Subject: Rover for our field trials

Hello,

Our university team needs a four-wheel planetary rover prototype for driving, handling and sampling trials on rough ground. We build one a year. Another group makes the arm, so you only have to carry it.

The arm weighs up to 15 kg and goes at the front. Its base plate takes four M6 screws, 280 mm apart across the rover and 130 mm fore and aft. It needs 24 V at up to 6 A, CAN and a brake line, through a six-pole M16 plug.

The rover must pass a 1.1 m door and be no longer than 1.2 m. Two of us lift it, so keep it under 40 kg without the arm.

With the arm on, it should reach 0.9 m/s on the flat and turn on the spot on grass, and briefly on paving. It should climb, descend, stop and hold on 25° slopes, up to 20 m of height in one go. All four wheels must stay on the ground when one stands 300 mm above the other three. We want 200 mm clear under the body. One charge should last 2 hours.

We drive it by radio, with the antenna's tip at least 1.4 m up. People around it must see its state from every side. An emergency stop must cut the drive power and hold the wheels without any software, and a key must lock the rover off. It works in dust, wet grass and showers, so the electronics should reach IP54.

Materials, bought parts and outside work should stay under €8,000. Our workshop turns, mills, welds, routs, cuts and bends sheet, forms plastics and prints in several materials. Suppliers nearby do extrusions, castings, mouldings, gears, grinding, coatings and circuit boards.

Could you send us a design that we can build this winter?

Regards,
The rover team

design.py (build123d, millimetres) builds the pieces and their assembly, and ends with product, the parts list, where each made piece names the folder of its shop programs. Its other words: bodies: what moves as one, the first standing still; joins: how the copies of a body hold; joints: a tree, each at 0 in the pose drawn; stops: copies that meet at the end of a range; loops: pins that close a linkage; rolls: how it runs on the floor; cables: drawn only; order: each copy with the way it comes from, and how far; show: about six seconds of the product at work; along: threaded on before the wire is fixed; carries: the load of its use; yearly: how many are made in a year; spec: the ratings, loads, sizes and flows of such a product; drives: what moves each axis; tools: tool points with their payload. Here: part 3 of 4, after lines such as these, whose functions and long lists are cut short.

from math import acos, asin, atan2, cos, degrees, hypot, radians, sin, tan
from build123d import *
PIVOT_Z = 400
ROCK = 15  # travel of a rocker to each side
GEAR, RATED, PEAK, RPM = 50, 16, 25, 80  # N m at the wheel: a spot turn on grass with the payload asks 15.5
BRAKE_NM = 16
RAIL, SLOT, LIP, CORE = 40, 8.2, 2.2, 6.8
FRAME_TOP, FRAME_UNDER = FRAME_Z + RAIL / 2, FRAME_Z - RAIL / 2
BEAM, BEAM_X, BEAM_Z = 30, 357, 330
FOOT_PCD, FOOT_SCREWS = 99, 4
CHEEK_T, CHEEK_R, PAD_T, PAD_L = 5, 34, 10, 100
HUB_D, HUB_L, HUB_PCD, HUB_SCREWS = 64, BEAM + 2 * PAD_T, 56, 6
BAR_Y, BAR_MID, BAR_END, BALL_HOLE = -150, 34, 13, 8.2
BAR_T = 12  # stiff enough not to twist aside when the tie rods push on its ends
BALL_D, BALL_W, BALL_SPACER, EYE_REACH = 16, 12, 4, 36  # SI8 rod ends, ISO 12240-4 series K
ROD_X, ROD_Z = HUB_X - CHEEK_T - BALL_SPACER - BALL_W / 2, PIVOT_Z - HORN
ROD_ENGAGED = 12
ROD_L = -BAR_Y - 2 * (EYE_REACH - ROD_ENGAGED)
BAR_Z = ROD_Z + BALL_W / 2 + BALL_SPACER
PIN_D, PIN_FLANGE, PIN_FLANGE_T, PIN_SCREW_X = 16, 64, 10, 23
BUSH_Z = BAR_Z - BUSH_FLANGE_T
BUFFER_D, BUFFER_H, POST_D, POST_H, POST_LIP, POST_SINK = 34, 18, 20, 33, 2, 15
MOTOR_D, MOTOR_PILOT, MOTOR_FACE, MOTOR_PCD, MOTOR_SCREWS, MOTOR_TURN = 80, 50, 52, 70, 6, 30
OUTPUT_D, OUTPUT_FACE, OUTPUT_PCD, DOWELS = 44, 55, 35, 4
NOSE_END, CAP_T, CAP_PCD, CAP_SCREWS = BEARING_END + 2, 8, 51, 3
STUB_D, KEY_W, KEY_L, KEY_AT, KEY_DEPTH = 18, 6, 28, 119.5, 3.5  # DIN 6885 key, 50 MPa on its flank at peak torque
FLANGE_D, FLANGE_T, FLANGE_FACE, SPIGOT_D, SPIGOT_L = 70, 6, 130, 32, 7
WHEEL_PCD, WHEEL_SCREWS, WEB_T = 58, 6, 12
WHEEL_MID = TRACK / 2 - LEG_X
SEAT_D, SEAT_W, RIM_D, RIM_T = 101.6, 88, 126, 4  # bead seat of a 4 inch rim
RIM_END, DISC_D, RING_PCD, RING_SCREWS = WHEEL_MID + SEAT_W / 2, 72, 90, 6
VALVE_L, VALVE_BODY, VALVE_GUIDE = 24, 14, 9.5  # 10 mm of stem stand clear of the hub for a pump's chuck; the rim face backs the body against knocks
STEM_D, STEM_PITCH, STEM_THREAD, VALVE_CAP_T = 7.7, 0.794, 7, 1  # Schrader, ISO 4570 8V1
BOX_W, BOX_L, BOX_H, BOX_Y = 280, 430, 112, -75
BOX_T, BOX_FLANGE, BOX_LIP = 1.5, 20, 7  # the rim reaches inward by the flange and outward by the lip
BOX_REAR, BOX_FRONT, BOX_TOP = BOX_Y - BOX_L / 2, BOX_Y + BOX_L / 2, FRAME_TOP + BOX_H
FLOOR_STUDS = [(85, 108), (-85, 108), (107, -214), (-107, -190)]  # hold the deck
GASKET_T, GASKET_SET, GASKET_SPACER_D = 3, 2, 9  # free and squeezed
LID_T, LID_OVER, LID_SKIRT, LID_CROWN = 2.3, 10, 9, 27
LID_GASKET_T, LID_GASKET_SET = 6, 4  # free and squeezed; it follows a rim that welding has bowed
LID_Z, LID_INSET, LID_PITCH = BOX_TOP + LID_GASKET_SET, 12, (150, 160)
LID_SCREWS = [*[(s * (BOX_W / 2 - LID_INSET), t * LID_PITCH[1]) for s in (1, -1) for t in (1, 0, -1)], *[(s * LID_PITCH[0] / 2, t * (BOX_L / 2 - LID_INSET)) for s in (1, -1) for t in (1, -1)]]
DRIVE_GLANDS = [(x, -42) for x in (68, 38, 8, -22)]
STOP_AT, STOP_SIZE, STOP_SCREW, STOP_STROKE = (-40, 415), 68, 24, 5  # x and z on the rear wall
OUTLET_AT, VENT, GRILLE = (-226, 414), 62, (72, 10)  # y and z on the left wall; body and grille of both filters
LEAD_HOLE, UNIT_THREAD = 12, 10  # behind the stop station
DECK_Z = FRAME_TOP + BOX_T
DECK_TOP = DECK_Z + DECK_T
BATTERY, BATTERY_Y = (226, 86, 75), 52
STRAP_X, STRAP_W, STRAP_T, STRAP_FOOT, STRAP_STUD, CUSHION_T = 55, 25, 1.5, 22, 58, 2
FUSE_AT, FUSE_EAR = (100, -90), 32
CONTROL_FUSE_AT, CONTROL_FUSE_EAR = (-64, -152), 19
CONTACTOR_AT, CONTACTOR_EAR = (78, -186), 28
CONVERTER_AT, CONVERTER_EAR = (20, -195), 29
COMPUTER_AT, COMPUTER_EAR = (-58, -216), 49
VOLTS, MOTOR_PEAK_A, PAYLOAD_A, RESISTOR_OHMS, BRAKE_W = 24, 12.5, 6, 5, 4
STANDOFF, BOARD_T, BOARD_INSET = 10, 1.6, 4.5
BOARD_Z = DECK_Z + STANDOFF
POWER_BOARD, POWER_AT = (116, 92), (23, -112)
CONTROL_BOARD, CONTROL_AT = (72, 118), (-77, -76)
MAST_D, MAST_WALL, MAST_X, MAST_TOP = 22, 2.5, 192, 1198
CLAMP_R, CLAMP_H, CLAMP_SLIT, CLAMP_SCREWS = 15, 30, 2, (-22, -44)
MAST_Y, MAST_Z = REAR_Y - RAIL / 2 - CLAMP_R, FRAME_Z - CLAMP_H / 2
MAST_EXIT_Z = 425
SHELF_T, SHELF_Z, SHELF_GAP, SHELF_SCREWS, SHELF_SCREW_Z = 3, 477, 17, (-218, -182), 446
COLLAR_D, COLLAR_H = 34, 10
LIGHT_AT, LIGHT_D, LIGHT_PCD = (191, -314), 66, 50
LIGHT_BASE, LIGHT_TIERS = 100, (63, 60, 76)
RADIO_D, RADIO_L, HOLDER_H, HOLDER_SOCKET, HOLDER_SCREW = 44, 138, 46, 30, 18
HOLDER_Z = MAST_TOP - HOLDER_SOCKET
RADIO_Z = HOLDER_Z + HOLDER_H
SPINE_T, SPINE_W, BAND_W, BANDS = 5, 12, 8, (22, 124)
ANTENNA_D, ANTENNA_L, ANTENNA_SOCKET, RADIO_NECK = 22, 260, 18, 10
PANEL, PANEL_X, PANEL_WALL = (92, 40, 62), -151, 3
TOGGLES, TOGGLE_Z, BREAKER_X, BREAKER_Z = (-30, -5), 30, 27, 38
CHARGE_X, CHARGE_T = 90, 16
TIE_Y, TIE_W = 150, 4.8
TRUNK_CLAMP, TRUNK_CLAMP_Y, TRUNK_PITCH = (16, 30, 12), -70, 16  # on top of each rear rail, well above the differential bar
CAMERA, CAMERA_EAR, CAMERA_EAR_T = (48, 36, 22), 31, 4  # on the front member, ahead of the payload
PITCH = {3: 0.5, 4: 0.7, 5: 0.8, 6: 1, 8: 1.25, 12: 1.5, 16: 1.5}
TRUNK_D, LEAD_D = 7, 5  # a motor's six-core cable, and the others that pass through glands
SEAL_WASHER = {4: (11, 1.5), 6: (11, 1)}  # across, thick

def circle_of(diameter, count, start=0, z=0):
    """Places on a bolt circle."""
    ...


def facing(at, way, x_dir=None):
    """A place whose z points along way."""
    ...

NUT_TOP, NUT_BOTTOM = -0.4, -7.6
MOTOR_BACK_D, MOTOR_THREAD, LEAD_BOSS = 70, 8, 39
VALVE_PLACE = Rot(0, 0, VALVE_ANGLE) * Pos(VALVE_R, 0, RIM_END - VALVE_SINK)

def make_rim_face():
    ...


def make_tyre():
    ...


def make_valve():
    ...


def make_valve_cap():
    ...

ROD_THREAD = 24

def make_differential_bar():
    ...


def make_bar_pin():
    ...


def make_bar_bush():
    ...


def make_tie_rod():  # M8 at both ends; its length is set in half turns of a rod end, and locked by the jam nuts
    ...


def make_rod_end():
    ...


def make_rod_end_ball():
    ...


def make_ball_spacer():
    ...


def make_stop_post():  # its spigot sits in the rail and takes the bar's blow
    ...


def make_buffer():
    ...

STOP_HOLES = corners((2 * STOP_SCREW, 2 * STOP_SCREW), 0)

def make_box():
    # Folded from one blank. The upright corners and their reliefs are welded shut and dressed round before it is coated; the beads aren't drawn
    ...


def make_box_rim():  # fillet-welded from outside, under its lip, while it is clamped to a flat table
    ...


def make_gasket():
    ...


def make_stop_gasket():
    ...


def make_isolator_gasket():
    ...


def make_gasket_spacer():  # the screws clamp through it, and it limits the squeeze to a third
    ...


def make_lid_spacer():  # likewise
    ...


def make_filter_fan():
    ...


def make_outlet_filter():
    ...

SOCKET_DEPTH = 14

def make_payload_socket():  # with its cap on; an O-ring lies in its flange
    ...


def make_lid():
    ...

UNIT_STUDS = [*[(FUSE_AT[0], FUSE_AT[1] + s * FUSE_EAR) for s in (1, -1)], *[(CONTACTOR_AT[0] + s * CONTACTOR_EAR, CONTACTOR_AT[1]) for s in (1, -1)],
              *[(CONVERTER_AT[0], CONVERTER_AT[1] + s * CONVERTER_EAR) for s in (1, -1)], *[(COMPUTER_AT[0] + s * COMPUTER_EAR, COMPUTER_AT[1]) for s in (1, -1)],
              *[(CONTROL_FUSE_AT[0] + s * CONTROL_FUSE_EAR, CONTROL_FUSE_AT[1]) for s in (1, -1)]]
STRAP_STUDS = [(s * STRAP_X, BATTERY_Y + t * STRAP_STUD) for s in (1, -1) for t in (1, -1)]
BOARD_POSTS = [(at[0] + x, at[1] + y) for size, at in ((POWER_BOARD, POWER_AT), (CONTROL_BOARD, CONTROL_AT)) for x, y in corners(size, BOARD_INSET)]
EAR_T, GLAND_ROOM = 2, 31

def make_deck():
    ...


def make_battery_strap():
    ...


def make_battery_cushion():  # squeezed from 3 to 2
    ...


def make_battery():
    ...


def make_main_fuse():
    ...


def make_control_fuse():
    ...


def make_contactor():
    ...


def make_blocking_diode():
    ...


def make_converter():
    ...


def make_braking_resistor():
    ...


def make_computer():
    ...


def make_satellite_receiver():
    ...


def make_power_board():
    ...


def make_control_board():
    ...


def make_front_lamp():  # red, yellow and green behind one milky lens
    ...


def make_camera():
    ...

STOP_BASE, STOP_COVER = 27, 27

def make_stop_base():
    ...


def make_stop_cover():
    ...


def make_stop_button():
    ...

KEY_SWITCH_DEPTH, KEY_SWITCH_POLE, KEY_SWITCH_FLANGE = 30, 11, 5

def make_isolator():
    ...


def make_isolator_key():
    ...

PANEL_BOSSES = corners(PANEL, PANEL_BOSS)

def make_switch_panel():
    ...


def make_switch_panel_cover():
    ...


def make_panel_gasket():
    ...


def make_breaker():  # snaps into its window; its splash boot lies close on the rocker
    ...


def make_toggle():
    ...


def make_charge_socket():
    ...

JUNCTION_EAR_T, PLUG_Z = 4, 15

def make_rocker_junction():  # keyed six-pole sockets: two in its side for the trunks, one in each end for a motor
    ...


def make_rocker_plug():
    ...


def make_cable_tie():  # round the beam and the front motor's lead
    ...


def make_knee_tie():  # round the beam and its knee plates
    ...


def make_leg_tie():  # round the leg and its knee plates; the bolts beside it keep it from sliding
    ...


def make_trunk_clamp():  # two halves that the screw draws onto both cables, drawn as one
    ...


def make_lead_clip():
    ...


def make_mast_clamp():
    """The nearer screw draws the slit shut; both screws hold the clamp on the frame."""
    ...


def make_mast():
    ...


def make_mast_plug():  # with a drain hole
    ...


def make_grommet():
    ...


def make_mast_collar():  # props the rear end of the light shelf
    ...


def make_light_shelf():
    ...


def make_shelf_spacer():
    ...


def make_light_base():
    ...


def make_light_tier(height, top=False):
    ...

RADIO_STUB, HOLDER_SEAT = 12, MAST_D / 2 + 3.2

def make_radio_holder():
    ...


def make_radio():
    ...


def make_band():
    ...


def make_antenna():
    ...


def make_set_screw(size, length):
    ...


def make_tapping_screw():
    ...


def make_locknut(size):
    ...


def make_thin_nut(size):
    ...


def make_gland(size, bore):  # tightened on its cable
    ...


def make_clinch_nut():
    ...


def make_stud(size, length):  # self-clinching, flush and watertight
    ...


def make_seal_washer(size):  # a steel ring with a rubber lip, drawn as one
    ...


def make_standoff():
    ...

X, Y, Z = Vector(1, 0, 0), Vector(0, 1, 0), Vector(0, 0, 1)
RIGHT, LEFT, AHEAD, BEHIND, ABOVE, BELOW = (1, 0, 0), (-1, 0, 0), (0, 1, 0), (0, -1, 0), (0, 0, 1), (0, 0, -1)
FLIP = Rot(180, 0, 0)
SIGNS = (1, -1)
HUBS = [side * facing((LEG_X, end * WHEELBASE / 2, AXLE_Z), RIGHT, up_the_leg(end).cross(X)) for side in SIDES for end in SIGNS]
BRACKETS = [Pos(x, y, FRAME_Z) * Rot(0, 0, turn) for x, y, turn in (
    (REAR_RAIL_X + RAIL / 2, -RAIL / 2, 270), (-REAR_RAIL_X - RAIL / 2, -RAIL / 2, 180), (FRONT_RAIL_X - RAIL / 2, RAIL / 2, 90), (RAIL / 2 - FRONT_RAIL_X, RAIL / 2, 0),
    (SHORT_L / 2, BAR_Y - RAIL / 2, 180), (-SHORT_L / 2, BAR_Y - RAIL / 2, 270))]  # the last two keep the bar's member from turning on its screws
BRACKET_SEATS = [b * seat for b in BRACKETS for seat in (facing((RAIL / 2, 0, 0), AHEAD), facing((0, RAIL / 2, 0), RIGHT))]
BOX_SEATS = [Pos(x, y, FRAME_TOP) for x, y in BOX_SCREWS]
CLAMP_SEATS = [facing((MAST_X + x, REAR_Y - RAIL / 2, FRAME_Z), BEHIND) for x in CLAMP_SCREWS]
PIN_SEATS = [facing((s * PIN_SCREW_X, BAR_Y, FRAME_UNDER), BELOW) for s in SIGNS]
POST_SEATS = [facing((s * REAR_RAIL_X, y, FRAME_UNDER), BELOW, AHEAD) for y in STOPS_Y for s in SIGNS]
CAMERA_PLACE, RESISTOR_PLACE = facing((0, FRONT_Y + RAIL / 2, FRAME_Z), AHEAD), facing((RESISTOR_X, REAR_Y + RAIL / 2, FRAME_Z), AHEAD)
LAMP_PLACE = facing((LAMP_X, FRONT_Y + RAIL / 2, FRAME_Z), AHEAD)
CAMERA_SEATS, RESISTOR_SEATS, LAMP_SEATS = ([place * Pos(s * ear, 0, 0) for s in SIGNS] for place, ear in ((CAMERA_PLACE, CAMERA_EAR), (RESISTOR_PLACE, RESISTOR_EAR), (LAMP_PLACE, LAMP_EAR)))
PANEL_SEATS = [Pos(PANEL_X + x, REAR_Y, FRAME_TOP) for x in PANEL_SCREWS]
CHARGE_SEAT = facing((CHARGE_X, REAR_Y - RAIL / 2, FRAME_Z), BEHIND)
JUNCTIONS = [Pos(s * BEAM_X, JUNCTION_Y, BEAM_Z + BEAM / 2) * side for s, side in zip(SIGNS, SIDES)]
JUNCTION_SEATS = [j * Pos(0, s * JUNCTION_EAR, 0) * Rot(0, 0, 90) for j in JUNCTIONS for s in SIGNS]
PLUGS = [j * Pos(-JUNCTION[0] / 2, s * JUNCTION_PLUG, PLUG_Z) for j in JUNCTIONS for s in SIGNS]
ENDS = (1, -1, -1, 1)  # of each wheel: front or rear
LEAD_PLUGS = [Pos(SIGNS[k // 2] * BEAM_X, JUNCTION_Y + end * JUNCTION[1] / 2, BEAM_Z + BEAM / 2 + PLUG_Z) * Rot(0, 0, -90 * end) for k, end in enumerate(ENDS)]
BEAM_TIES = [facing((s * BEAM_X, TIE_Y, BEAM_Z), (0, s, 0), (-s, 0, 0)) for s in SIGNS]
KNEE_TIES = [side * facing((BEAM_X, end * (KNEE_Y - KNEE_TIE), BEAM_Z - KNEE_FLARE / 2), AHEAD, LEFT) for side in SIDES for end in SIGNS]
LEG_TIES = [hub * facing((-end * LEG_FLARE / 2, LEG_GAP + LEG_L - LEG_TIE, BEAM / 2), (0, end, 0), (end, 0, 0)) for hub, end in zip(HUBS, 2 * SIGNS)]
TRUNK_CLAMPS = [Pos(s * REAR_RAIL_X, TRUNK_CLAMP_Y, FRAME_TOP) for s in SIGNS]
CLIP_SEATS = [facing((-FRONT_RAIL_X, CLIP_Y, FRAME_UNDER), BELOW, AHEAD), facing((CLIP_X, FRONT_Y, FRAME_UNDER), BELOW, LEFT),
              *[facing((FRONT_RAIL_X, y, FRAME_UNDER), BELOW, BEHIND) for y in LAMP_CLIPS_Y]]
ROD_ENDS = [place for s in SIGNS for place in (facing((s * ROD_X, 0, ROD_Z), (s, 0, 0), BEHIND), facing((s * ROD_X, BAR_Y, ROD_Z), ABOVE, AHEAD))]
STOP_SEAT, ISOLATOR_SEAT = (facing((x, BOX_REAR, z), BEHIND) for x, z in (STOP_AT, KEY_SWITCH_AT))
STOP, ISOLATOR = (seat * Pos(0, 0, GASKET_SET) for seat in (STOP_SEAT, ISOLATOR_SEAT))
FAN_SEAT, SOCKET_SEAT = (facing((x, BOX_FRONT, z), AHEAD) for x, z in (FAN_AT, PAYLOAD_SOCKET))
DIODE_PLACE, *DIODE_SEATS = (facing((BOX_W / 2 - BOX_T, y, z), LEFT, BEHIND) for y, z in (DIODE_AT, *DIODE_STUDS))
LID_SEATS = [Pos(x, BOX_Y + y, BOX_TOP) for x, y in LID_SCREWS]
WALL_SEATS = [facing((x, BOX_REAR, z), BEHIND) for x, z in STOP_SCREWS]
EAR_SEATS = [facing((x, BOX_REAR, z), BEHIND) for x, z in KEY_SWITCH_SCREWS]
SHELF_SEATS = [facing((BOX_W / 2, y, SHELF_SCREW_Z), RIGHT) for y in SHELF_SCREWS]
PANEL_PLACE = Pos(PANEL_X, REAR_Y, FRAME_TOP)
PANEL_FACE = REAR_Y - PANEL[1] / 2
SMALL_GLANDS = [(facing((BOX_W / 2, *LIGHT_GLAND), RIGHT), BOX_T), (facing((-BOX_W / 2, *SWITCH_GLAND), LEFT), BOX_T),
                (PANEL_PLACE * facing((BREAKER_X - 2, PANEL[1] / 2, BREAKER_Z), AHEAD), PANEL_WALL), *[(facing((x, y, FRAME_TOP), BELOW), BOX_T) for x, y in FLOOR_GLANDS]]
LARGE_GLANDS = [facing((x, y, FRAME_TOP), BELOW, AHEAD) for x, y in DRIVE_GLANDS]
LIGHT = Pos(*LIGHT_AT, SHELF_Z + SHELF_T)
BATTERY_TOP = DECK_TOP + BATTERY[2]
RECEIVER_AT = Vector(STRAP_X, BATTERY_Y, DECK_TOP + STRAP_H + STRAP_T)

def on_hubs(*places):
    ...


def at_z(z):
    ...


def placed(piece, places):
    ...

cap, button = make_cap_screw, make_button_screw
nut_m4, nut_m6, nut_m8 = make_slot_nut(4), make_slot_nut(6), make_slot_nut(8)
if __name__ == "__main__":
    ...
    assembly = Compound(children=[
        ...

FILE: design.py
        *placed(make_tyre(), on_hubs(at_z(WHEEL_MID))),  # Tyre
        *placed(make_rim_face(), on_hubs(at_z(RIM_END))),  # Rim face
        *placed(button(5, 16), on_hubs(*circle_of(RING_PCD, RING_SCREWS, 30, RIM_END + RIM_T))),  # Rim screw
        *placed(make_valve(), on_hubs(VALVE_PLACE)),  # Tyre valve
        *placed(make_valve_cap(), on_hubs(VALVE_PLACE * at_z(VALVE_L))),  # Valve cap
        *placed(button(6, 20), on_hubs(*circle_of(WHEEL_PCD, WHEEL_SCREWS, z=FLANGE_FACE + WEB_T))),  # Wheel screw

        facing((0, BAR_Y, FRAME_UNDER), BELOW) * make_bar_pin(),  # Bar pin-1
        *placed(nut_m8, PIN_SEATS),  # Heavy slot nut
        *placed(button(8, 20), [p * at_z(PIN_FLANGE_T) for p in PIN_SEATS]),  # Pin screw
        Pos(0, BAR_Y, BAR_Z) * make_differential_bar(),  # Differential bar-1
        Pos(0, BAR_Y, BUSH_Z) * make_bar_bush(),  # Bar bush-1
        *placed(make_tie_rod(), [facing((s * ROD_X, ROD_ENGAGED - EYE_REACH, ROD_Z), BEHIND) for s in SIGNS]),  # Tie rod
        *placed(make_rod_end(), ROD_ENDS),  # Rod end
        *placed(make_rod_end_ball(), ROD_ENDS),  # Rod end ball
        *placed(make_thin_nut(8), [p * facing((EYE_REACH, 0, 0), RIGHT) for p in ROD_ENDS]),  # Jam nut
        *placed(make_ball_spacer(), [p * at_z(BALL_W / 2) for p in ROD_ENDS]),  # Ball spacer
        *placed(button(8, 40), [p * FLIP * at_z(BALL_W / 2) for p in ROD_ENDS]),  # Ball bolt
        *placed(make_locknut(8), [p * at_z(BALL_W / 2 + BALL_SPACER + t) for p, t in zip(ROD_ENDS, (CHEEK_T, BAR_T) * 2)]),  # Ball nut
        *placed(make_stop_post(), POST_SEATS),  # Stop post
        *placed(make_buffer(), [p * at_z(POST_H - BUFFER_H) for p in POST_SEATS]),  # Buffer
        *placed(cap(8, 30), [p * at_z(POST_SINK - RAIL) * FLIP for p in POST_SEATS]),  # Post screw

        Pos(0, BOX_Y, FRAME_TOP) * make_box(),  # Box-1
        Pos(0, BOX_Y, BOX_TOP - BOX_T) * make_box_rim(),  # Box rim-1
        *placed(nut_m6, BOX_SEATS),  # Box slot nut
        *placed(make_seal_washer(6), [p * at_z(BOX_T) for p in BOX_SEATS]),  # Box screw seal
        *placed(button(6, 12), [p * at_z(BOX_T + SEAL_WASHER[6][1]) for p in BOX_SEATS]),  # Box screw
        *placed(make_clinch_nut(), [p * FLIP * at_z(BOX_T) for p in LID_SEATS]),  # Lid nut
        Pos(0, BOX_Y, BOX_TOP) * make_gasket(),  # Gasket-1
        *placed(make_lid_spacer(), LID_SEATS),  # Lid spacer
        *placed(make_gasket_spacer(), WALL_SEATS + EAR_SEATS),  # Gasket spacer
        Pos(0, BOX_Y, LID_Z) * make_lid(),  # Lid-1
        *placed(make_seal_washer(4), [p * at_z(LID_GASKET_SET + LID_T) for p in LID_SEATS]),  # Lid screw seal
        *placed(button(4, 14), [p * at_z(LID_GASKET_SET + LID_T + SEAL_WASHER[4][1]) for p in LID_SEATS]),  # Lid screw
        *placed(make_gland(16, TRUNK_D), LARGE_GLANDS),  # Trunk gland
        *placed(make_thin_nut(16), [p * FLIP * at_z(BOX_T) for p in LARGE_GLANDS]),  # Trunk gland nut
        *placed(make_gland(12, LEAD_D), [p for p, _ in SMALL_GLANDS]),  # Lead gland
        *placed(make_thin_nut(12), [p * FLIP * at_z(wall) for p, wall in SMALL_GLANDS]),  # Lead gland nut
        at_z(DECK_Z) * make_deck(),  # Deck-1
        *placed(make_stud(4, 12), [Pos(x, y, FRAME_TOP) for x, y in FLOOR_STUDS]),  # Floor stud
        *placed(make_locknut(4), [Pos(x, y, DECK_TOP) for x, y in FLOOR_STUDS]),  # Deck nut
        *placed(make_stud(4, 12), [Pos(x, y, DECK_Z) for x, y in UNIT_STUDS + STRAP_STUDS]),  # Deck stud
        *placed(make_locknut(4), [Pos(x, y, DECK_TOP + EAR_T) for x, y in UNIT_STUDS]),  # Unit nut
        *placed(make_locknut(4), [Pos(x, y, DECK_TOP + STRAP_T) for x, y in STRAP_STUDS]),  # Strap nut
        *placed(make_standoff(), [Pos(x, y, DECK_Z) for x, y in BOARD_POSTS]),  # Standoff
        Pos(*POWER_AT, BOARD_Z) * make_power_board(),  # Power board-1
        Pos(*CONTROL_AT, BOARD_Z) * make_control_board(),  # Control board-1
        *placed(cap(3, 8), [Pos(x, y, BOARD_Z + BOARD_T) for x, y in BOARD_POSTS]),  # Board screw
        Pos(*FUSE_AT, DECK_TOP) * make_main_fuse(),  # Main fuse-1
        Pos(*CONTROL_FUSE_AT, DECK_TOP) * make_control_fuse(),  # Control fuse-1
        Pos(*CONTACTOR_AT, DECK_TOP) * make_contactor(),  # Contactor-1
        DIODE_PLACE * make_blocking_diode(),  # Blocking diode-1
        *placed(make_stud(4, 12), [p * at_z(-BOX_T) for p in DIODE_SEATS]),  # Diode stud
        *placed(make_locknut(4), [p * at_z(EAR_T) for p in DIODE_SEATS]),  # Diode nut
        Pos(*CONVERTER_AT, DECK_TOP) * make_converter(),  # Converter-1
        Pos(*COMPUTER_AT, DECK_TOP) * make_computer(),  # Computer-1
        Pos(0, BATTERY_Y, DECK_TOP) * make_battery(),  # Battery-1
        *placed(make_battery_cushion(), [Pos(s * STRAP_X, BATTERY_Y, BATTERY_TOP) for s in SIGNS]),  # Battery cushion
        *placed(make_battery_strap(), [Pos(s * STRAP_X, BATTERY_Y, DECK_TOP) for s in SIGNS]),  # Battery strap
        Pos(RECEIVER_AT) * make_satellite_receiver(),  # Satellite receiver-1
        FAN_SEAT * make_filter_fan(),  # Filter fan-1
        facing((-BOX_W / 2, *OUTLET_AT), LEFT) * make_outlet_filter(),  # Outlet filter-1
        SOCKET_SEAT * make_payload_socket(),  # Payload socket-1
        SOCKET_SEAT * FLIP * at_z(BOX_T) * make_thin_nut(16),  # Payload socket nut-1
        CAMERA_PLACE * make_camera(),  # Camera-1
        LAMP_PLACE * make_front_lamp(),  # Front lamp-1
        RESISTOR_PLACE * make_braking_resistor(),  # Braking resistor-1
        STOP_SEAT * make_stop_gasket(),  # Stop gasket-1
        STOP * make_stop_base(),  # Stop station base-1
        STOP * at_z(STOP_BASE) * make_stop_cover(),  # Stop station cover-1
        STOP * at_z(STOP_BASE) * make_stop_button(),  # Stop button-1
        *placed(button(4, 12), [p * FLIP * at_z(BOX_T) for p in WALL_SEATS]),  # Wall screw
        ISOLATOR_SEAT * make_isolator_gasket(),  # Isolator gasket-1
        ISOLATOR * make_isolator(),  # Isolator-1
        ISOLATOR * make_isolator_key(),  # Isolator key-1
        *placed(make_stud(5, 15), [p * at_z(-BOX_T) for p in EAR_SEATS]),  # Isolator stud
        *placed(make_locknut(5), [p * at_z(GASKET_SET + KEY_SWITCH_FLANGE) for p in EAR_SEATS]),  # Isolator nut

        PANEL_PLACE * make_switch_panel(),  # Switch panel-1
        PANEL_PLACE * at_z(PANEL[2] - GASKET_SET) * make_panel_gasket(),  # Panel gasket-1
        PANEL_PLACE * at_z(PANEL[2]) * make_switch_panel_cover(),  # Switch panel cover-1
        *placed(make_tapping_screw(), [PANEL_PLACE * Pos(x, y, PANEL[2] + PANEL_WALL) for x, y in PANEL_BOSSES]),  # Cover screw
        *placed(nut_m4, [*PANEL_SEATS, CHARGE_SEAT, *JUNCTION_SEATS, *CAMERA_SEATS, *RESISTOR_SEATS, *LAMP_SEATS]),  # Light slot nut
        *placed(button(4, 12), [p * at_z(t) for seats, t in ((PANEL_SEATS, PANEL_WALL), (JUNCTION_SEATS, JUNCTION_EAR_T), (CAMERA_SEATS, CAMERA_EAR_T), (RESISTOR_SEATS, EAR_T), (LAMP_SEATS, EAR_T)) for p in seats]),  # Fitting screw
        *placed(make_toggle(), [facing((PANEL_X + x, PANEL_FACE, FRAME_TOP + TOGGLE_Z), BEHIND) for x in TOGGLES]),  # Toggle switch
        *placed(make_thin_nut(6), [facing((PANEL_X + x, PANEL_FACE, FRAME_TOP + TOGGLE_Z), BEHIND) for x in TOGGLES]),  # Toggle nut
        facing((PANEL_X + BREAKER_X, PANEL_FACE, FRAME_TOP + BREAKER_Z), BEHIND) * make_breaker(),  # Breaker-1
        CHARGE_SEAT * make_charge_socket(),  # Charge socket-1
        CHARGE_SEAT * at_z(CHARGE_T) * button(4, 25),  # Socket screw-1
        *placed(make_rocker_junction(), JUNCTIONS),  # Rocker junction
        *placed(make_rocker_plug(), PLUGS),  # Rocker plug
        *placed(make_rocker_plug(), LEAD_PLUGS),  # Motor plug
        *placed(make_cable_tie(), BEAM_TIES),  # Cable tie
        *placed(make_knee_tie(), KNEE_TIES),  # Knee tie
        *placed(make_leg_tie(), LEG_TIES),  # Leg tie
        *placed(nut_m4, [*[p * Rot(0, 0, 90) for p in TRUNK_CLAMPS], *CLIP_SEATS]),  # Cable slot nut
        *placed(make_trunk_clamp(), TRUNK_CLAMPS),  # Trunk clamp
        *placed(button(4, 20), [p * at_z(TRUNK_CLAMP[2]) for p in TRUNK_CLAMPS]),  # Trunk clamp screw
        *placed(make_lead_clip(), CLIP_SEATS),  # Lead clip
        *placed(button(4, 12), [p * at_z(EAR_T) for p in CLIP_SEATS]),  # Clip screw

        Pos(MAST_X, MAST_Y, MAST_Z) * make_mast_clamp(),  # Mast clamp-1
        *placed(nut_m6, CLAMP_SEATS),  # Clamp slot nut
        CLAMP_SEATS[0] * at_z(2 * CLAMP_R) * cap(6, 40),  # Pinch screw-1
        CLAMP_SEATS[1] * at_z(CLAMP_R - CLAMP_SLIT / 2) * cap(6, 25),  # Clamp screw-1
        Pos(MAST_X, MAST_Y, MAST_Z) * make_mast(),  # Mast-1
        Pos(MAST_X, MAST_Y, MAST_Z) * make_mast_plug(),  # Mast plug-1
        facing((MAST_X, MAST_Y - MAST_D / 2, MAST_EXIT_Z), BEHIND) * make_grommet(),  # Mast grommet-1
        at_z(SHELF_Z) * make_light_shelf(),  # Light shelf-1
        *placed(make_shelf_spacer(), SHELF_SEATS),  # Shelf spacer
        *placed(make_stud(5, 30), [p * at_z(-BOX_T) for p in SHELF_SEATS]),  # Shelf stud
        *placed(make_locknut(5), [p * at_z(SHELF_GAP + SHELF_T) for p in SHELF_SEATS]),  # Shelf nut
        Pos(MAST_X, MAST_Y, SHELF_Z - COLLAR_H) * make_mast_collar(),  # Mast collar-1
        facing((MAST_X + MAST_D / 2 + 6, MAST_Y, SHELF_Z - COLLAR_H / 2), RIGHT) * make_set_screw(4, 6),  # Collar set screw-1
        LIGHT * make_light_base(),  # Stack light base-1
        LIGHT * at_z(LIGHT_BASE) * make_light_tier(LIGHT_TIERS[0]),  # Yellow lamp-1
        LIGHT * at_z(LIGHT_BASE + LIGHT_TIERS[0]) * make_light_tier(LIGHT_TIERS[1]),  # Green lamp-1
        LIGHT * at_z(LIGHT_BASE + sum(LIGHT_TIERS[:2])) * make_light_tier(LIGHT_TIERS[2], True),  # Red lamp-1
        *placed(button(4, 12), [LIGHT * p * FLIP for p in circle_of(LIGHT_PCD, 3, z=-SHELF_T)]),  # Light screw
        Pos(MAST_X, MAST_Y, HOLDER_Z) * make_radio_holder(),  # Radio holder-1
        facing((MAST_X, MAST_Y - HOLDER_SEAT, HOLDER_Z + HOLDER_SCREW), BEHIND) * cap(4, 35),  # Holder bolt-1
        facing((MAST_X, MAST_Y + HOLDER_SEAT, HOLDER_Z + HOLDER_SCREW), AHEAD) * make_locknut(4),  # Holder nut-1
        Pos(MAST_X, MAST_Y, RADIO_Z) * make_radio(),  # Radio-1
        *placed(make_band(), [Pos(MAST_X, MAST_Y, RADIO_Z + z) for z in BANDS]),  # Band clamp
        Pos(MAST_X, MAST_Y, RADIO_Z + RADIO_L) * make_antenna(),  # Antenna-1
    ])


# ---------------------------------------------------------------- the product
def of(name, *numbers):
    return [f"{name}-{n}" for n in numbers]


def batch(name, count, k=0):
    """The k-th lot of count copies."""
    return of(name, *range(k * count + 1, (k + 1) * count + 1))


def made(name, material, finish):
    return {name: {"folder": name.lower().replace(" ", "_"), "material": material, "finish": finish}}


def bought(what, finish=None, grams=None, material=None, **more):
    return {"bought": what, **{k: v for k, v in (("finish", finish), ("grams", grams), ("material", material)) if v}, **more}


def thread(size, place, depth, male=False, pitch=None):
    """A thread that runs from a place along its -z."""
    return {"male": male, "d": size, "pitch": pitch or PITCH[size], "from": list(place.position), "to": list((place * at_z(-depth)).position)}


def slot_nut(size):
    return bought(f"T-slot nut M{size} for 8 mm slot", "zinc steel", 9, "mild steel S235", threads=[thread(size, at_z(NUT_TOP), NUT_TOP - NUT_BOTTOM)])


PROFILE, ALLOY, SHEET, STAINLESS, ANODISED = "aluminium 6063-T6", "aluminium 6061-T6", "aluminium 5052-H32", "stainless steel 303", "aluminium"
ACTUATOR = (f"brushless gear motor 24 V 170 W, {GEAR}:1 planetary gearbox, {RATED} N m rated, {PEAK} N m peak, {RPM} rpm, with spring-applied brake ({BRAKE_NM} N m at the output, coil {BRAKE_W} W), "
            "encoder, CAN driver (to 52 V) and a potted six-core lead, IP65")
PIVOT_BALLS, WHEEL_BALLS = (f"ball bearing {number}-2RS, sealed on both sides and greased for life" for number in (6005, 6004))
ROD_END, STACK_LIGHT = "rod end SI8, female M8", "LED stack light 24 V 6 W, three tiers, IP65"
STOP_STATION, ISOLATOR_SWITCH = "emergency stop station, 40 mm latching mushroom, two NC contacts 24 V 3 A, IP65", "battery isolator switch 24 V 100 A with key, IP65"
JUNCTION_SET = "two-way motor connector block 24 V 30 A with keyed, latching plugs that clamp and seal their cables, IP67"

pieces = {
    **{k: v for name in ("Centre member", "Rear member", "Front member", "Rear rail", "Short member", "Beam", "Leg") for k, v in made(name, PROFILE, ANODISED).items()},
    **{k: v for name in ("Pivot block", "Pivot hub", "Pivot inner spacer", "Pivot outer spacer", "Horn cheek", "Outer cheek", "Cheek pad", "Knee plate", "Inner foot plate", "Outer foot plate",
                         "Wheel inner spacer", "Wheel outer spacer", "Seal cap", "Rim", "Rim face", "Differential bar", "Stop post", "Gasket spacer", "Lid spacer",
                         "Mast", "Mast clamp", "Mast collar", "Shelf spacer") for k, v in made(name, ALLOY, ANODISED).items()},
    **{k: v for name in ("Pivot shaft", "End washer", "Axle", "Hub washer", "Bar pin", "Tie rod", "Ball spacer") for k, v in made(name, STAINLESS, "stainless steel").items()},
    **{k: v for name in ("Deck", "Battery strap", "Light shelf") for k, v in made(name, SHEET, ANODISED).items()},
    **made("Drive housing", ALLOY, "black anodised aluminium"),
    **made("Drive flange", "stainless steel 420", "stainless steel"),
    **made("Box", SHEET, "#8f9896 paint"),
    **made("Box rim", SHEET, "#8f9896 paint"),
    **made("Lid", "ASA", "#e9ebee plastic"),
    **made("Bar bush", "phosphor bronze", "bronze"),
    **{k: v for name in ("Gasket", "Stop gasket", "Isolator gasket", "Panel gasket", "Battery cushion") for k, v in made(name, "foam", "black rubber").items()},
    **made("Switch panel", "PA12", "black plastic"),
    **made("Switch panel cover", "PA12", "black plastic"),
    **made("Radio holder", "PA12", "#303236 plastic"),
    **made("Power board", "FR4", "green plastic"),
    **made("Control board", "FR4", "green plastic"),
    **{name: bought(size, "zinc steel" if size.startswith("ISO") else None) for size, names in {
        "ISO4762 M8x45": ["Frame screw"], "ISO4762 M8x30": ["Post screw"], "ISO4762 M6x70": ["Cheek bolt"], "ISO4762 M6x40": ["Pinch screw"], "ISO4762 M6x25": ["Clamp screw"],
        "ISO4762 M4x35": ["Holder bolt"], "ISO4762 M4x16": ["Cap screw"], "ISO4762 M4x14": ["Motor screw"], "ISO2338 5x14": ["Drive dowel"], "ISO4762 M3x8": ["Board screw"],
        "ISO7380 M8x40": ["Ball bolt"], "ISO7380 M8x20": ["Pin screw"], "ISO7380 M8x16": ["End screw"], "ISO7380 M6x50": ["Knee bolt", "Foot bolt"], "ISO7380 M6x20": ["Wheel screw"],
        "ISO7380 M6x16": ["Axle end screw"], "ISO7380 M6x14": ["Bracket screw"], "ISO7380 M6x12": ["Box screw"], "ISO7380 M6x8": ["Payload screw"], "STUD M5x30": ["Shelf stud"],
        "ISO7380 M5x16": ["Rim screw"], "STUD M5x15": ["Isolator stud"], "ISO7380 M4x25": ["Socket screw"], "ISO7380 M4x20": ["Trunk clamp screw"], "ISO7380 M4x14": ["Hub screw", "Lid screw"],
        "ISO7380 M4x12": ["Foot screw", "Fitting screw", "Light screw", "Wall screw", "Clip screw"], "ISO4026 M6x8": ["Shaft set screw"], "ISO4026 M4x6": ["Collar set screw"],
        "TAPPING 2.9x13": ["Cover screw"], "ISO7040 M8": ["Ball nut"], "ISO7040 M6": ["Cheek nut", "Knee nut", "Foot nut"], "ISO7040 M5": ["Isolator nut", "Shelf nut"], "ISO10511 M4": ["Deck nut", "Unit nut", "Strap nut", "Holder nut", "Diode nut"],
        "ISO4035 M8": ["Jam nut"], "ISO4035 M16x1.5": ["Trunk gland nut", "Payload socket nut"], "ISO4035 M12x1.5": ["Lead gland nut"], "GLAND M16": ["Trunk gland"], "GLAND M12": ["Lead gland"],
        "CLINCH M4": ["Lid nut"], "STUD M4x12": ["Floor stud", "Deck stud", "Diode stud"], "STANDOFF M3x10": ["Standoff"], "ISO4035 M6x0.75": ["Toggle nut"],
    }.items() for name in names},
    "Pivot bearing inner ring": bought(PIVOT_BALLS, "steel", 28, "bearing steel 100Cr6"), "Pivot bearing outer ring": bought(PIVOT_BALLS, "steel", 52, "bearing steel 100Cr6"),
    "Wheel bearing inner ring": bought(WHEEL_BALLS, "steel", 23, "bearing steel 100Cr6"), "Wheel bearing outer ring": bought(WHEEL_BALLS, "steel", 46, "bearing steel 100Cr6"),
    "Bracket slot nut": slot_nut(6), "Box slot nut": slot_nut(6), "Clamp slot nut": slot_nut(6), "Payload slot nut": slot_nut(6), "Heavy slot nut": slot_nut(8), "Light slot nut": slot_nut(4), "Cable slot nut": slot_nut(4),
    "Box screw seal": bought("bonded seal washer M6", "zinc steel", 0.5, "mild steel S235"),
    "Lid screw seal": bought("bonded seal washer M4", "stainless steel", 1, "stainless steel 304"),
    "Corner bracket": bought("cast corner bracket for 40 x 40 profile", ANODISED, 40, "aluminium A380"),
    "Wheel motor case": bought(ACTUATOR, "blackened steel", 580, ALLOY, threads=[thread(4, p, MOTOR_THREAD) for p in circle_of(MOTOR_PCD, MOTOR_SCREWS, MOTOR_TURN, MOTOR_FACE)]),
    "Wheel motor output": bought(ACTUATOR, "steel", 110, "alloy steel 42CrMo4"),
    "Motor grommet": bought("slit slide-in grommet with bend relief, for a 7 mm cable and a 14 x 16 notch", "black rubber", 4, "rubber EPDM"),
    "Shaft seal": bought("radial shaft seal DIN 3760 30x40x7", "black rubber", 6, "rubber NBR"),
    "Axle key": bought("parallel key DIN 6885 A 6x6x28", "stainless steel", 8, "stainless steel 304"),
    "Tyre": bought("tubeless balloon tyre 10 x 4.00-4", "black rubber", 850, "rubber NR"),
    "Tyre valve": bought(f"screw-in Schrader tyre valve M5, {VALVE_L} mm high, with sealing ring", "chrome", 9, "brass C360",
                         threads=[thread(5, at_z(0), 6, True), thread(STEM_D, at_z(VALVE_L), VALVE_L - VALVE_BODY, True, STEM_PITCH)]),
    "Valve cap": bought("Schrader valve cap", "black plastic", 0.4, "PP", threads=[thread(STEM_D, at_z(0), STEM_THREAD, False, STEM_PITCH)]),
    "Rod end": bought(ROD_END, "zinc steel", 38, "steel C45", threads=[thread(8, facing((EYE_REACH, 0, 0), RIGHT), 16)]),
    "Rod end ball": bought(ROD_END, "chrome", 10, "bearing steel 100Cr6"),
    "Buffer": bought("polyurethane ring buffer 20x34x18, 90 Shore A", "black rubber", 14, "TPU"),
    "Battery": bought("lithium-ion battery pack 7S, 24 V 20 Ah, with 80 A protection circuit, thermistor and a charge port fused at 10 A", "blue plastic", 2700, "PVC"),
    "Main fuse": bought("MIDI fuse 60 A 58 V in its holder", "black plastic", 45, "PBT-GF30 V0"),
    "Control fuse": bought("mini blade fuse 5 A 58 V in its holder", "black plastic", 12, "PBT-GF30 V0"),
    "Contactor": bought("DC contactor 100 A, coil 24 V 4 W", "black plastic", 170, "PBT-GF30 V0"),
    "Blocking diode": bought("ideal-diode module 60 V 100 A, 1 milliohm, with M5 studs and an insulated base", "black anodised aluminium", 85, ALLOY),
    "Converter": bought("DC-DC converter 24 V to 12 V 5 A, input proof to 60 V", ANODISED, 70, "aluminium A380"),
    "Computer": bought("fanless computer 12 V 15 W with inertial sensor, RS-232 port and passive PoE port", "dark grey paint", 330, ALLOY),
    "Satellite receiver": bought("USB satellite receiver 5 V 0.3 W", "black plastic", 35, "ABS"),
    "Camera": bought("USB camera 5 V 1 W, IP67", "black plastic", 55, ALLOY),
    "Front lamp": bought("LED signal lamp 24 V 1 W, red, yellow and green, IP67", "#e9ebee plastic", 40, "PC"),
    "Braking resistor": bought(f"aluminium-clad braking resistor {RESISTOR_OHMS} ohm 100 W, 200 W for a minute, with thermal fuse, IP65", ANODISED, 140, PROFILE),
    "Filter fan": bought("snap-in filter fan 24 V 1.5 W, 60 mm, 12 m3/h, IP54", "#a4a9ab plastic", 75, "PC-ABS V0"),
    "Outlet filter": bought("snap-in outlet filter 60 mm, IP54", "#a4a9ab plastic", 30, "PC-ABS V0"),
    "Payload socket": bought("keyed six-pole panel socket M16, 24 V 10 A, with cap, IP67", "black plastic", 20, "PA6-GF30", threads=[thread(16, at_z(0), SOCKET_DEPTH - 1, True)]),
    "Stop station base": bought(STOP_STATION, "black plastic", 70, "PC", threads=[thread(4, Pos(x, y) * FLIP, UNIT_THREAD) for x, y in STOP_HOLES]),
    "Stop station cover": bought(STOP_STATION, "#e0921a plastic", 55, "PC"),
    "Stop button": bought(STOP_STATION, "#c8281e plastic", 25, "PC"),
    "Isolator": bought(ISOLATOR_SWITCH, "black plastic", 110, "PA6-GF30"),
    "Isolator key": bought(ISOLATOR_SWITCH, "#a81c2c plastic", 18, "PA6-GF30"),
    "Toggle switch": bought("sealed miniature toggle switch 28 V 5 A, IP67", "chrome", 5, "brass C360", threads=[thread(6, at_z(4), 4 + PANEL_WALL, True, 0.75)]),
    "Breaker": bought("snap-in rocker circuit breaker 50 V 3 A with splash boot and panel seal, IP54", "#c9cbcc plastic", 18, "PA6"),
    "Charge socket": bought("keyed two-pole charge socket 30 A with cap, IP67", "#a81c2c plastic", 18, "PC"),
    "Rocker junction": bought(JUNCTION_SET, "#9c1f2a plastic", 70, "PC"),
    "Rocker plug": bought(JUNCTION_SET, "#9c1f2a plastic", 18, "PC"),
    "Motor plug": bought(JUNCTION_SET, "black plastic", 18, "PC"),
    "Stack light base": bought(STACK_LIGHT, "black plastic", 130, "PC", threads=[thread(4, p * FLIP, 11) for p in circle_of(LIGHT_PCD, 3)]),
    "Yellow lamp": bought(STACK_LIGHT, "#e2cf12 plastic", 55, "PC"),
    "Green lamp": bought(STACK_LIGHT, "#0c7a34 plastic", 55, "PC"),
    "Red lamp": bought(STACK_LIGHT, "#c4101c plastic", 65, "PC"),
    "Radio": bought("outdoor 2.4 GHz network radio, passive PoE 7 W", "#a4a9ab plastic", 180, "ASA", threads=[thread(16, at_z(RADIO_L + RADIO_NECK), RADIO_NECK, True, 1.058)]),
    "Antenna": bought("omnidirectional antenna 2.4 GHz, N plug", "#77797b plastic", 110, "ASA", threads=[thread(16, FLIP, 12, False, 1.058)]),
    "Mast plug": bought("ribbed plug for 22 x 2.5 tube", "black plastic", 2, "TPE"),
    "Mast grommet": bought("cable grommet for a 10 mm hole", "black rubber", 1, "rubber EPDM"),
    **{name: bought(f"cable tie {TIE_W} x 200", "black plastic", 1, "PA6") for name in ("Cable tie", "Knee tie", "Leg tie")},
    "Trunk clamp": bought(f"twin cable clamp for two {TRUNK_D} mm cables", "black plastic", 6, "PA6-GF30"),
    "Lead clip": bought(f"P-clip for a {LEAD_D} mm cable", "black plastic", 1, "PA6"),
    "Band clamp": bought("band clamp 8 mm", "stainless steel", 9, "stainless steel 304"),
}
PLANNED_THREADS = {"Tie rod": [thread(8, at_z(ROD_L), ROD_THREAD, True), thread(8, FLIP, ROD_THREAD, True)]}
for name, threads in PLANNED_THREADS.items():
    pieces[name]["threads"] = threads

# ---- Bodies and joints
SIDE_NAMES, WHEEL_NAMES = ("right", "left"), ("right front", "right rear", "left rear", "left front")
PER_ROCKER = {"Pivot hub": 1, "Pivot bearing outer ring": 2, "Pivot outer spacer": 1, "Horn cheek": 1, "Outer cheek": 1, "Cheek pad": 2, "Hub screw": 2 * HUB_SCREWS, "Cheek bolt": 3, "Cheek nut": 3,
              "Beam": 1, "Leg": 2, "Knee plate": 4, "Knee bolt": 8, "Knee nut": 8, "Inner foot plate": 2, "Outer foot plate": 2, "Foot bolt": 4, "Foot nut": 4, "Foot screw": 4 * FOOT_SCREWS,
              "Drive housing": 2, "Wheel motor case": 2, "Motor screw": 2 * MOTOR_SCREWS, "Wheel bearing outer ring": 4, "Wheel outer spacer": 2, "Seal cap": 2, "Shaft seal": 2,
              "Cap screw": 2 * CAP_SCREWS, "Motor grommet": 2, "Rocker junction": 1, "Rocker plug": 2, "Motor plug": 2, "Cable tie": 1, "Knee tie": 2, "Leg tie": 2}
PER_WHEEL = {"Wheel motor output": 1, "Axle": 1, "Drive dowel": DOWELS, "Wheel bearing inner ring": 2, "Wheel inner spacer": 1, "Axle key": 1, "Drive flange": 1, "Hub washer": 1,
             "Axle end screw": 1, "Rim": 1, "Tyre": 1, "Rim face": 1, "Rim screw": RING_SCREWS, "Tyre valve": 1, "Valve cap": 1, "Wheel screw": WHEEL_SCREWS}


def lot(counts, k):
    return [copy for name, count in counts.items() for copy in batch(name, count, k)]


def ball_joint(n):
    return [f"{name}-{n}" for name in ("Rod end ball", "Ball spacer", "Ball bolt", "Ball nut")]


bodies = {
    "frame": ["Centre member-1"],
    **{f"{side} rocker": lot(PER_ROCKER, k) + ball_joint(2 * k + 1) + of("Light slot nut", 4 + 2 * k, 5 + 2 * k) + batch("Fitting screw", 2, k + 1) for k, side in enumerate(SIDE_NAMES)},
    "differential bar": ["Differential bar-1", "Bar bush-1", *ball_joint(2), *ball_joint(4)],
    **{f"{side} tie rod": lot({"Tie rod": 1, "Rod end": 2, "Jam nut": 2}, k) for k, side in enumerate(SIDE_NAMES)},
    **{f"{wheel} wheel": lot(PER_WHEEL, k) for k, wheel in enumerate(WHEEL_NAMES)},
    "stop button": ["Stop button-1"],
    "isolator key": ["Isolator key-1"],
}
joints = [
    {"name": "right rocker", "type": "hinge", "on": "frame", "moves": "right rocker", "at": [BEAM_X, 0, PIVOT_Z], "axis": RIGHT, "range": [-ROCK, ROCK], "holds_by": "load"},
    {"name": "left rocker", "type": "hinge", "on": "frame", "moves": "left rocker", "at": [-BEAM_X, 0, PIVOT_Z], "axis": RIGHT},
    {"name": "differential bar", "type": "hinge", "on": "frame", "moves": "differential bar", "at": [0, BAR_Y, BAR_Z + BAR_T / 2], "axis": ABOVE},
    *[{"name": f"{side} tie rod", "type": "ball", "on": f"{side} rocker", "moves": f"{side} tie rod", "at": [s * ROD_X, 0, ROD_Z], "axis": BEHIND} for s, side in zip(SIGNS, SIDE_NAMES)],
    *[{"name": f"{wheel} wheel", "type": "hinge", "on": f"{wheel.split()[0]} rocker", "moves": f"{wheel} wheel", "at": list((hub * at_z(WHEEL_MID)).position), "axis": LEFT} for wheel, hub in zip(WHEEL_NAMES, HUBS)],
    {"name": "stop button", "type": "slide", "on": "frame", "moves": "stop button", "at": list((STOP * at_z(STOP_BASE + STOP_COVER)).position), "axis": AHEAD, "range": [0, STOP_STROKE],
     "holds_by": ["Stop button-1", "Stop station cover-1"]},
    {"name": "isolator key", "type": "hinge", "on": "frame", "moves": "isolator key", "at": list((ISOLATOR * at_z(20)).position), "axis": BEHIND, "range": [0, 90], "holds_by": ["Isolator key-1", "Isolator-1"]},
]
joins = [
    # Bearing seats are light transition fits, H7 and j6, drawn at their nominal size; shoulders, cheeks, caps and end screws clamp the rings
    *[[f"Pivot bearing {ring_}-{n + 1}", f"{seat}-{n // 2 + 1}", "press"] for n in range(4) for ring_, seat in (("outer ring", "Pivot hub"), ("inner ring", "Pivot shaft"))],
    *[[f"Wheel bearing {ring_}-{n + 1}", f"{seat}-{n // 2 + 1}", "press"] for n in range(8) for ring_, seat in (("outer ring", "Drive housing"), ("inner ring", "Axle"))],
    *[[dowel, f"Axle-{k + 1}", "press"] for k in range(4) for dowel in batch("Drive dowel", DOWELS, k)],
    *[[f"Shaft seal-{n}", f"Seal cap-{n}", "press"] for n in range(1, 5)],
    *[[f"Drive flange-{n}", f"Axle-{n}", "press"] for n in range(1, 5)],
    *[[f"Tyre-{n}", f"Rim-{n}", "press"] for n in range(1, 5)],  # the beads are stretched on, and the air holds them against the flanges
    ["Bar bush-1", "Differential bar-1", "press"],
    *[[f"Buffer-{n}", f"Stop post-{n}", "press"] for n in range(1, 5)],  # stretched on behind a lip
    ["Box rim-1", "Box-1", "weld"],
    *[[nut, "Box rim-1", "press"] for nut in batch("Lid nut", len(LID_SCREWS))],
    *[[part, "Deck-1", "press"] for part in batch("Deck stud", len(UNIT_STUDS + STRAP_STUDS)) + batch("Standoff", len(BOARD_POSTS))],
    *[[stud, "Box-1", "press"] for stud in batch("Floor stud", len(FLOOR_STUDS)) + batch("Isolator stud", 2) + batch("Shelf stud", 2) + batch("Diode stud", 2)],
    ["Gasket-1", "Box rim-1", "glue"],  # gaskets and cushions are self-adhesive
    *[[f"{unit} gasket-1", "Box-1", "glue"] for unit in ("Stop", "Isolator")],
    ["Panel gasket-1", "Switch panel-1", "glue"],
    *[[f"Battery cushion-{n}", f"Battery strap-{n}", "glue"] for n in (1, 2)],
    ["Satellite receiver-1", "Battery strap-1", "glue"],  # by adhesive foam tape, which isn't drawn
    ["Mast clamp-1", "Mast-1", "clamp"],
    ["Mast plug-1", "Mast-1", "press"],
    ["Mast grommet-1", "Mast-1", "press"],  # its lips are worked through the hole
    *[[f"Cable tie-{n}", f"Beam-{n}", "clamp"] for n in (1, 2)],
    *[[f"{name} tie-{n}", f"Knee plate-{2 * n}", "tie"] for name in ("Knee", "Leg") for n in range(1, 5)],  # pulled tight round both plates and the profile between them
    ["Breaker-1", "Switch panel-1", "snap"],
    *[[vent, "Box-1", "snap"] for vent in ("Filter fan-1", "Outlet filter-1")],
    *[[band, part, "clamp"] for band in batch("Band clamp", 2) for part in ("Radio-1", "Radio holder-1")],
]


# ---- Order of assembly
def put(copies, way=None, travel=None):
    return {"put": [copies] if isinstance(copies, str) else copies, **({"from": list(way), "travel": travel} if way else {})}


def put_inside(copies, way, travel):
    """Lowered into the frame or the box from above, then moved into its place."""
    return {"put": [copies] if isinstance(copies, str) else copies, "path": [list(Vector(way) * travel), [0, 0, 130]]}


def group(name, way, travel, *steps):
    return [{"group": name, "steps": list(steps)}, put(f"@{name}", way, travel)]


def bearing(kind, n, way, travel):
    return put([f"{kind} bearing inner ring-{n}", f"{kind} bearing outer ring-{n}"], way, travel)


def drive_steps(k, out):
    n = k + 1
    return group(
        f"drive {n}", -out, 150,
        put(f"Drive housing-{n}"),
        bearing("Wheel", 2 * n - 1, out, 40), put(f"Wheel outer spacer-{n}", out, 30), put(f"Wheel inner spacer-{n}", out, 30), bearing("Wheel", 2 * n, out, 20),
        put(f"Seal cap-{n}", out, 10), put(batch("Cap screw", CAP_SCREWS, k), out, 20),
        # The dowels go into the bare axle, its flange on a ring anvil. The ram then bears between them, and presses
        # the axle in against a sleeve that passes through the cap and backs the inner rings.
        *group(f"axle {n}", -out, 140, put(f"Axle-{n}"), put(batch("Drive dowel", DOWELS, k), -out, 12)),
        {"put": [f"Axle key-{n}"], "path": [list(Plane(HUBS[k]).x_dir * (KEY_DEPTH + 0.5)), list(out * 40)]}, put(f"Shaft seal-{n}", out, 40),
        put(f"Drive flange-{n}", out, 40), put(f"Hub washer-{n}", out, 5), put(f"Axle end screw-{n}", out, 20),
        put([f"Wheel motor case-{n}", f"Wheel motor output-{n}"], -out, 70),  # slides onto the dowels
        put(batch("Motor screw", MOTOR_SCREWS, k), out, 95), put(f"Motor grommet-{n}", -out, 20))


def rocker_steps(k):
    n, out, wheels = k + 1, X * SIGNS[k], (2 * k, 2 * k + 1)
    plates = batch("Knee plate", 4, k)
    return [*group(
        f"rocker {n}", out, 70,
        put(f"Beam-{n}"), put(of("Light slot nut", 4 + 2 * k, 5 + 2 * k), BEHIND, 250), put(batch("Leg", 2, k), BELOW, 30),
        put([plates[0], plates[3]], out, 10), put([plates[1], plates[2]], -out, 10), put(batch("Knee bolt", 8, k), out, 55), put(batch("Knee nut", 8, k), -out, 15),
        put(batch("Outer foot plate", 2, k), out, 10), put(batch("Foot bolt", 4, k), out, 55),
        *[step for w in wheels for step in drive_steps(w, out)],
        put([screw for w in wheels for screw in batch("Foot screw", FOOT_SCREWS, 2 * w)], out, 15),
        put(batch("Inner foot plate", 2, k), -out, 20), put(batch("Foot nut", 4, k), -out, 15),
        put([screw for w in wheels for screw in batch("Foot screw", FOOT_SCREWS, 2 * w + 1)], -out, 15),
        put(f"Rocker junction-{n}", ABOVE, 10), put(batch("Fitting screw", 2, k + 1), ABOVE, 15), put(batch("Rocker plug", 2, k), -out, 15),
        *[put(f"Motor plug-{w + 1}", Y * ENDS[w], 15) for w in wheels],
        put(f"Cheek pad-{2 * n - 1}", -out, 10), put(f"Cheek pad-{2 * n}", out, 10),
        *group(f"pivot {n}", ABOVE, 130,
               put(f"Pivot hub-{n}"), put(f"Horn cheek-{n}", -out, 10), put(batch("Hub screw", HUB_SCREWS, 2 * k + 1), -out, 18),
               bearing("Pivot", 2 * n - 1, out, 55), put(f"Pivot outer spacer-{n}", out, 45), put(f"Pivot inner spacer-{n}", out, 45), bearing("Pivot", 2 * n, out, 15),
               put(f"Outer cheek-{n}", out, 10), put(batch("Hub screw", HUB_SCREWS, 2 * k), out, 18)),
        put(batch("Cheek bolt", 3, k), out, 75), put(batch("Cheek nut", 3, k), -out, 15)),
        put(f"End washer-{n}", out, 10), put(f"End screw-{n}", out, 20)]


def tie_rod_steps(k):
    n, out, horn, bar = k + 1, X * SIGNS[k], 2 * k + 1, 2 * k + 2
    return [put(f"Ball spacer-{horn}", -out, 8), put(f"Ball spacer-{bar}", BELOW, 8),
            *group(f"tie rod {n}", BELOW, 40, put(f"Tie rod-{n}"), put(f"Jam nut-{horn}", AHEAD, 20), put(f"Jam nut-{bar}", BEHIND, 20),
                   put([f"Rod end-{horn}", f"Rod end ball-{horn}"], AHEAD, 15), put([f"Rod end-{bar}", f"Rod end ball-{bar}"], BEHIND, 15)),
            put(f"Ball bolt-{horn}", -out, 45), put(f"Ball nut-{horn}", out, 23), put(f"Ball bolt-{bar}", BELOW, 45), put(f"Ball nut-{bar}", ABOVE, 15)]


def wheel_steps(k):
    n, out = k + 1, X * SIGNS[k // 2]
    return [*group(f"wheel {n}", out, 110, put(f"Rim-{n}"), put(f"Tyre-{n}", out, 110), put(f"Tyre valve-{n}", out, 20), put(f"Rim face-{n}", out, 20),
                   put(batch("Rim screw", RING_SCREWS, k), out, 20), put(f"Valve cap-{n}", out, 10)),
            put(batch("Wheel screw", WHEEL_SCREWS, k), out, 25)]


order = [
    # frame
    put("Centre member-1"),
    put([*of("Bracket slot nut", 2, 6), "Box slot nut-1"], RIGHT, 200), put([*of("Bracket slot nut", 3, 7), "Box slot nut-2"], LEFT, 200),
    put(batch("Rear rail", 2), BEHIND, 20), put(of("Frame screw", 1, 2), AHEAD, 50),
    put(of("Bracket slot nut", 1, 4, 10, 11) + batch("Cable slot nut", 2), BEHIND, 330),
    put(of("Short member", 1, 2), AHEAD, 20), put(of("Frame screw", 3, 4), BEHIND, 50), put([*of("Bracket slot nut", 5, 8), *of("Cable slot nut", 3, 5, 6)], AHEAD, 330),
    put(batch("Payload slot nut", 2), AHEAD, 180), put(batch("Payload slot nut", 2, 1), AHEAD, 50), put(batch("Payload screw", 4), ABOVE, 12),
    *group("bar member", ABOVE, 50, put("Short member-3"), put(["Heavy slot nut-1", "Box slot nut-3", "Bracket slot nut-9"], RIGHT, 160),
           put(["Heavy slot nut-2", "Box slot nut-4", "Bracket slot nut-12"], LEFT, 160)),
    put("Frame screw-5", RIGHT, 50), put("Frame screw-6", LEFT, 50),
    *group("rear member", BEHIND, 20, put("Rear member-1"), put("Light slot nut-10", RIGHT, 200), put("Light slot nut-11", LEFT, 120),
           put("Braking resistor-1", AHEAD, 10), put(of("Fitting screw", 9, 10), AHEAD, 15)),
    put(of("Light slot nut", 1, 2), LEFT, 90), put(["Light slot nut-3", *batch("Clamp slot nut", 2)], RIGHT, 130),
    put(of("Frame screw", 7, 8), BEHIND, 50), put("Front member-1", AHEAD, 20), put("Light slot nut-8", RIGHT, 150), put(["Light slot nut-9", "Cable slot nut-4"], LEFT, 150), put(of("Light slot nut", 12, 13), RIGHT, 150),
    put(of("Frame screw", 9, 10), AHEAD, 50), put("Camera-1", AHEAD, 10), put(of("Fitting screw", 7, 8), AHEAD, 15),
    put("Front lamp-1", AHEAD, 10), put(of("Fitting screw", 11, 12), AHEAD, 15),
    put(batch("Corner bracket", len(BRACKETS)), ABOVE, 45), *[put_inside(f"Bracket screw-{n}", Plane(seat).z_dir, 42) for n, seat in enumerate(BRACKET_SEATS, 1)],
    # pivots and differential bar
    put(batch("Pivot block", 2), ABOVE, 10), put(of("Frame screw", 11, 12, 13, 14), BELOW, 50),
    put("Pivot shaft-1", RIGHT, 130), put("Pivot shaft-2", LEFT, 130), put(batch("Shaft set screw", 4), ABOVE, 12),
    put("Bar pin-1", BELOW, 10), put(batch("Pin screw", 2), BELOW, 25),
    *group("bar", BELOW, 30, put("Differential bar-1"), put("Bar bush-1", BELOW, 18)), put("End washer-3", BELOW, 10), put("End screw-3", BELOW, 20),
    put(batch("Stop post", 4), BELOW, 20), put(batch("Buffer", 4), BELOW, 25), put(batch("Post screw", 4), ABOVE, 50),
    # rockers, tie rods and wheels
    *rocker_steps(0), *rocker_steps(1), *tie_rod_steps(0), *tie_rod_steps(1), *[step for k in range(4) for step in wheel_steps(k)],
    # box
    *group("box", ABOVE, 100,
           put("Box-1"),
           put(batch("Floor stud", len(FLOOR_STUDS)), BELOW, 15), put_inside(batch("Isolator stud", 2), AHEAD, 40), put_inside(batch("Shelf stud", 2), LEFT, 55), put(batch("Diode stud", 2), RIGHT, 15),
           *group("rim", ABOVE, 10, put("Box rim-1"), put(batch("Lid nut", len(LID_SCREWS)), BELOW, 5)),
           put(batch("Trunk gland", len(DRIVE_GLANDS)), BELOW, 12), put(batch("Trunk gland nut", len(DRIVE_GLANDS)), ABOVE, 12),
           put(of("Lead gland", 4, 5, 6, 7, 8), BELOW, 12), put(of("Lead gland nut", 4, 5, 6, 8), ABOVE, 12), {"put": ["Lead gland nut-7"], "path": [[0, 0, 12], [0, -25, 0], [0, 0, 130]]},
           put("Lead gland-1", RIGHT, 12), put_inside("Lead gland nut-1", LEFT, 25), put("Lead gland-2", LEFT, 12), put_inside("Lead gland nut-2", RIGHT, 25),
           put(["Payload socket-1", "Filter fan-1"], AHEAD, 22), put_inside("Payload socket nut-1", BEHIND, 30), put("Outlet filter-1", LEFT, 15),
           put("Stop gasket-1", BEHIND, 5), put(batch("Gasket spacer", 4), BEHIND, 5),
           put(["Stop station base-1", "Stop station cover-1", "Stop button-1"], BEHIND, 10), put_inside(batch("Wall screw", 4), AHEAD, 35)),
    put(batch("Box screw seal", 4), ABOVE, 5), put(batch("Box screw", 4), ABOVE, 15),
    *group("deck", ABOVE, 130,
           put("Deck-1"), put(batch("Deck stud", len(UNIT_STUDS + STRAP_STUDS)) + batch("Standoff", len(BOARD_POSTS)), BELOW, 15),
           put(["Main fuse-1", "Control fuse-1", "Contactor-1", "Converter-1", "Computer-1"], ABOVE, 15), put(batch("Unit nut", len(UNIT_STUDS)), ABOVE, 12),
           put(["Power board-1", "Control board-1"], ABOVE, 10), put(batch("Board screw", len(BOARD_POSTS)), ABOVE, 12)),
    put(batch("Deck nut", len(FLOOR_STUDS)), ABOVE, 12),
    put_inside("Blocking diode-1", LEFT, 20), put_inside(batch("Diode nut", 2), LEFT, 20),
    put("Isolator gasket-1", BEHIND, 20), put(of("Gasket spacer", 5, 6), BEHIND, 20), put(["Isolator-1", "Isolator key-1"], BEHIND, 50), put(batch("Isolator nut", 2), BEHIND, 12),
    # switch panel, mast and light
    put("Switch panel-1", ABOVE, 10), put(of("Fitting screw", 1, 2), ABOVE, 15), put("Lead gland-3", AHEAD, 12), {"put": ["Lead gland nut-3"], "path": [[0, -10, 0], [0, 0, 50]]},
    {"put": batch("Toggle switch", 2), "path": [[0, 18.5, 0], [0, 0, 50]]}, put(batch("Toggle nut", 2), BEHIND, 20),
    put("Breaker-1", BEHIND, 25), put("Panel gasket-1", ABOVE, 10), put("Switch panel cover-1", ABOVE, 10), put(batch("Cover screw", 4), ABOVE, 12),
    put("Charge socket-1", BEHIND, 10), put("Socket screw-1", BEHIND, 30),
    put("Mast clamp-1", BEHIND, 10), put("Clamp screw-1", BEHIND, 30),
    put(batch("Shelf spacer", 2), RIGHT, 30),
    *group("light", RIGHT, 30, put("Light shelf-1"), put(["Stack light base-1", "Yellow lamp-1", "Green lamp-1", "Red lamp-1"], ABOVE, 10), put(batch("Light screw", 3), BELOW, 15)),
    put(batch("Shelf nut", 2), RIGHT, 12),
    put("Mast collar-1", BELOW, 10), put("Mast-1", ABOVE, 180), put("Pinch screw-1", BEHIND, 45), put("Collar set screw-1", RIGHT, 10), put("Mast plug-1", BELOW, 15),
    put("Mast grommet-1", BEHIND, 10),
    put("Radio holder-1", ABOVE, 35), put("Holder bolt-1", BEHIND, 45), put("Holder nut-1", AHEAD, 15), put("Radio-1", ABOVE, 150), put(batch("Band clamp", 2), ABOVE, 140), put("Antenna-1", ABOVE, 15),
    # cables
    put(batch("Trunk clamp", 2), ABOVE, 10), put(batch("Trunk clamp screw", 2), ABOVE, 25), put(batch("Lead clip", 4), BELOW, 10), put(batch("Clip screw", 4), BELOW, 15),
    {"put": batch("Cable tie", 2) + batch("Knee tie", 4) + batch("Leg tie", 4), "in_place": "tied"},
    # battery and lid
    put("Battery-1", ABOVE, 120), *[step for n in (1, 2) for step in group(f"strap {n}", ABOVE, 120, put(f"Battery strap-{n}"), put(f"Battery cushion-{n}", BELOW, 80))],
    put(batch("Strap nut", len(STRAP_STUDS)), ABOVE, 12), put("Satellite receiver-1", ABOVE, 40),
    put("Gasket-1", ABOVE, 10), put(batch("Lid spacer", len(LID_SCREWS)), ABOVE, 10), put("Lid-1", ABOVE, 320),
    put(batch("Lid screw seal", len(LID_SCREWS)), ABOVE, 5), put(batch("Lid screw", len(LID_SCREWS)), ABOVE, 15),
]


# ---- Cables
BLACK, RED = "black rubber", "red rubber"


def cable(d, finish, *stops, body="frame"):
    """A stop is (point, direction), or (point, direction, body)."""
    return {"d": d, "finish": finish, "through": [[(*stop, body)[2], list(Vector(stop[0])), list(Vector(stop[1]).normalized())] for stop in stops]}


def arch(start, end, top):
    """Stops of a lead that rises from one terminal, crosses at the height top and comes down on another."""
    a, b = Vector(start), Vector(end)
    way = Vector(b.X - a.X, b.Y - a.Y)
    reach = [min(top - p.Z, way.length / 2) * way.normalized() for p in (a, b)]
    high = [Vector(a.X, a.Y, top) + reach[0], Vector(b.X, b.Y, top) - reach[1]]
    return [(a, Z), *[(p, way) for p in high[:1 + ((high[1] - high[0]).length > 8)]], (b, -Z)]


def pole(at, size, terminal):
    return Vector(at[0] + terminal[0], at[1] + terminal[1], DECK_TOP + size[2] + terminal[3])
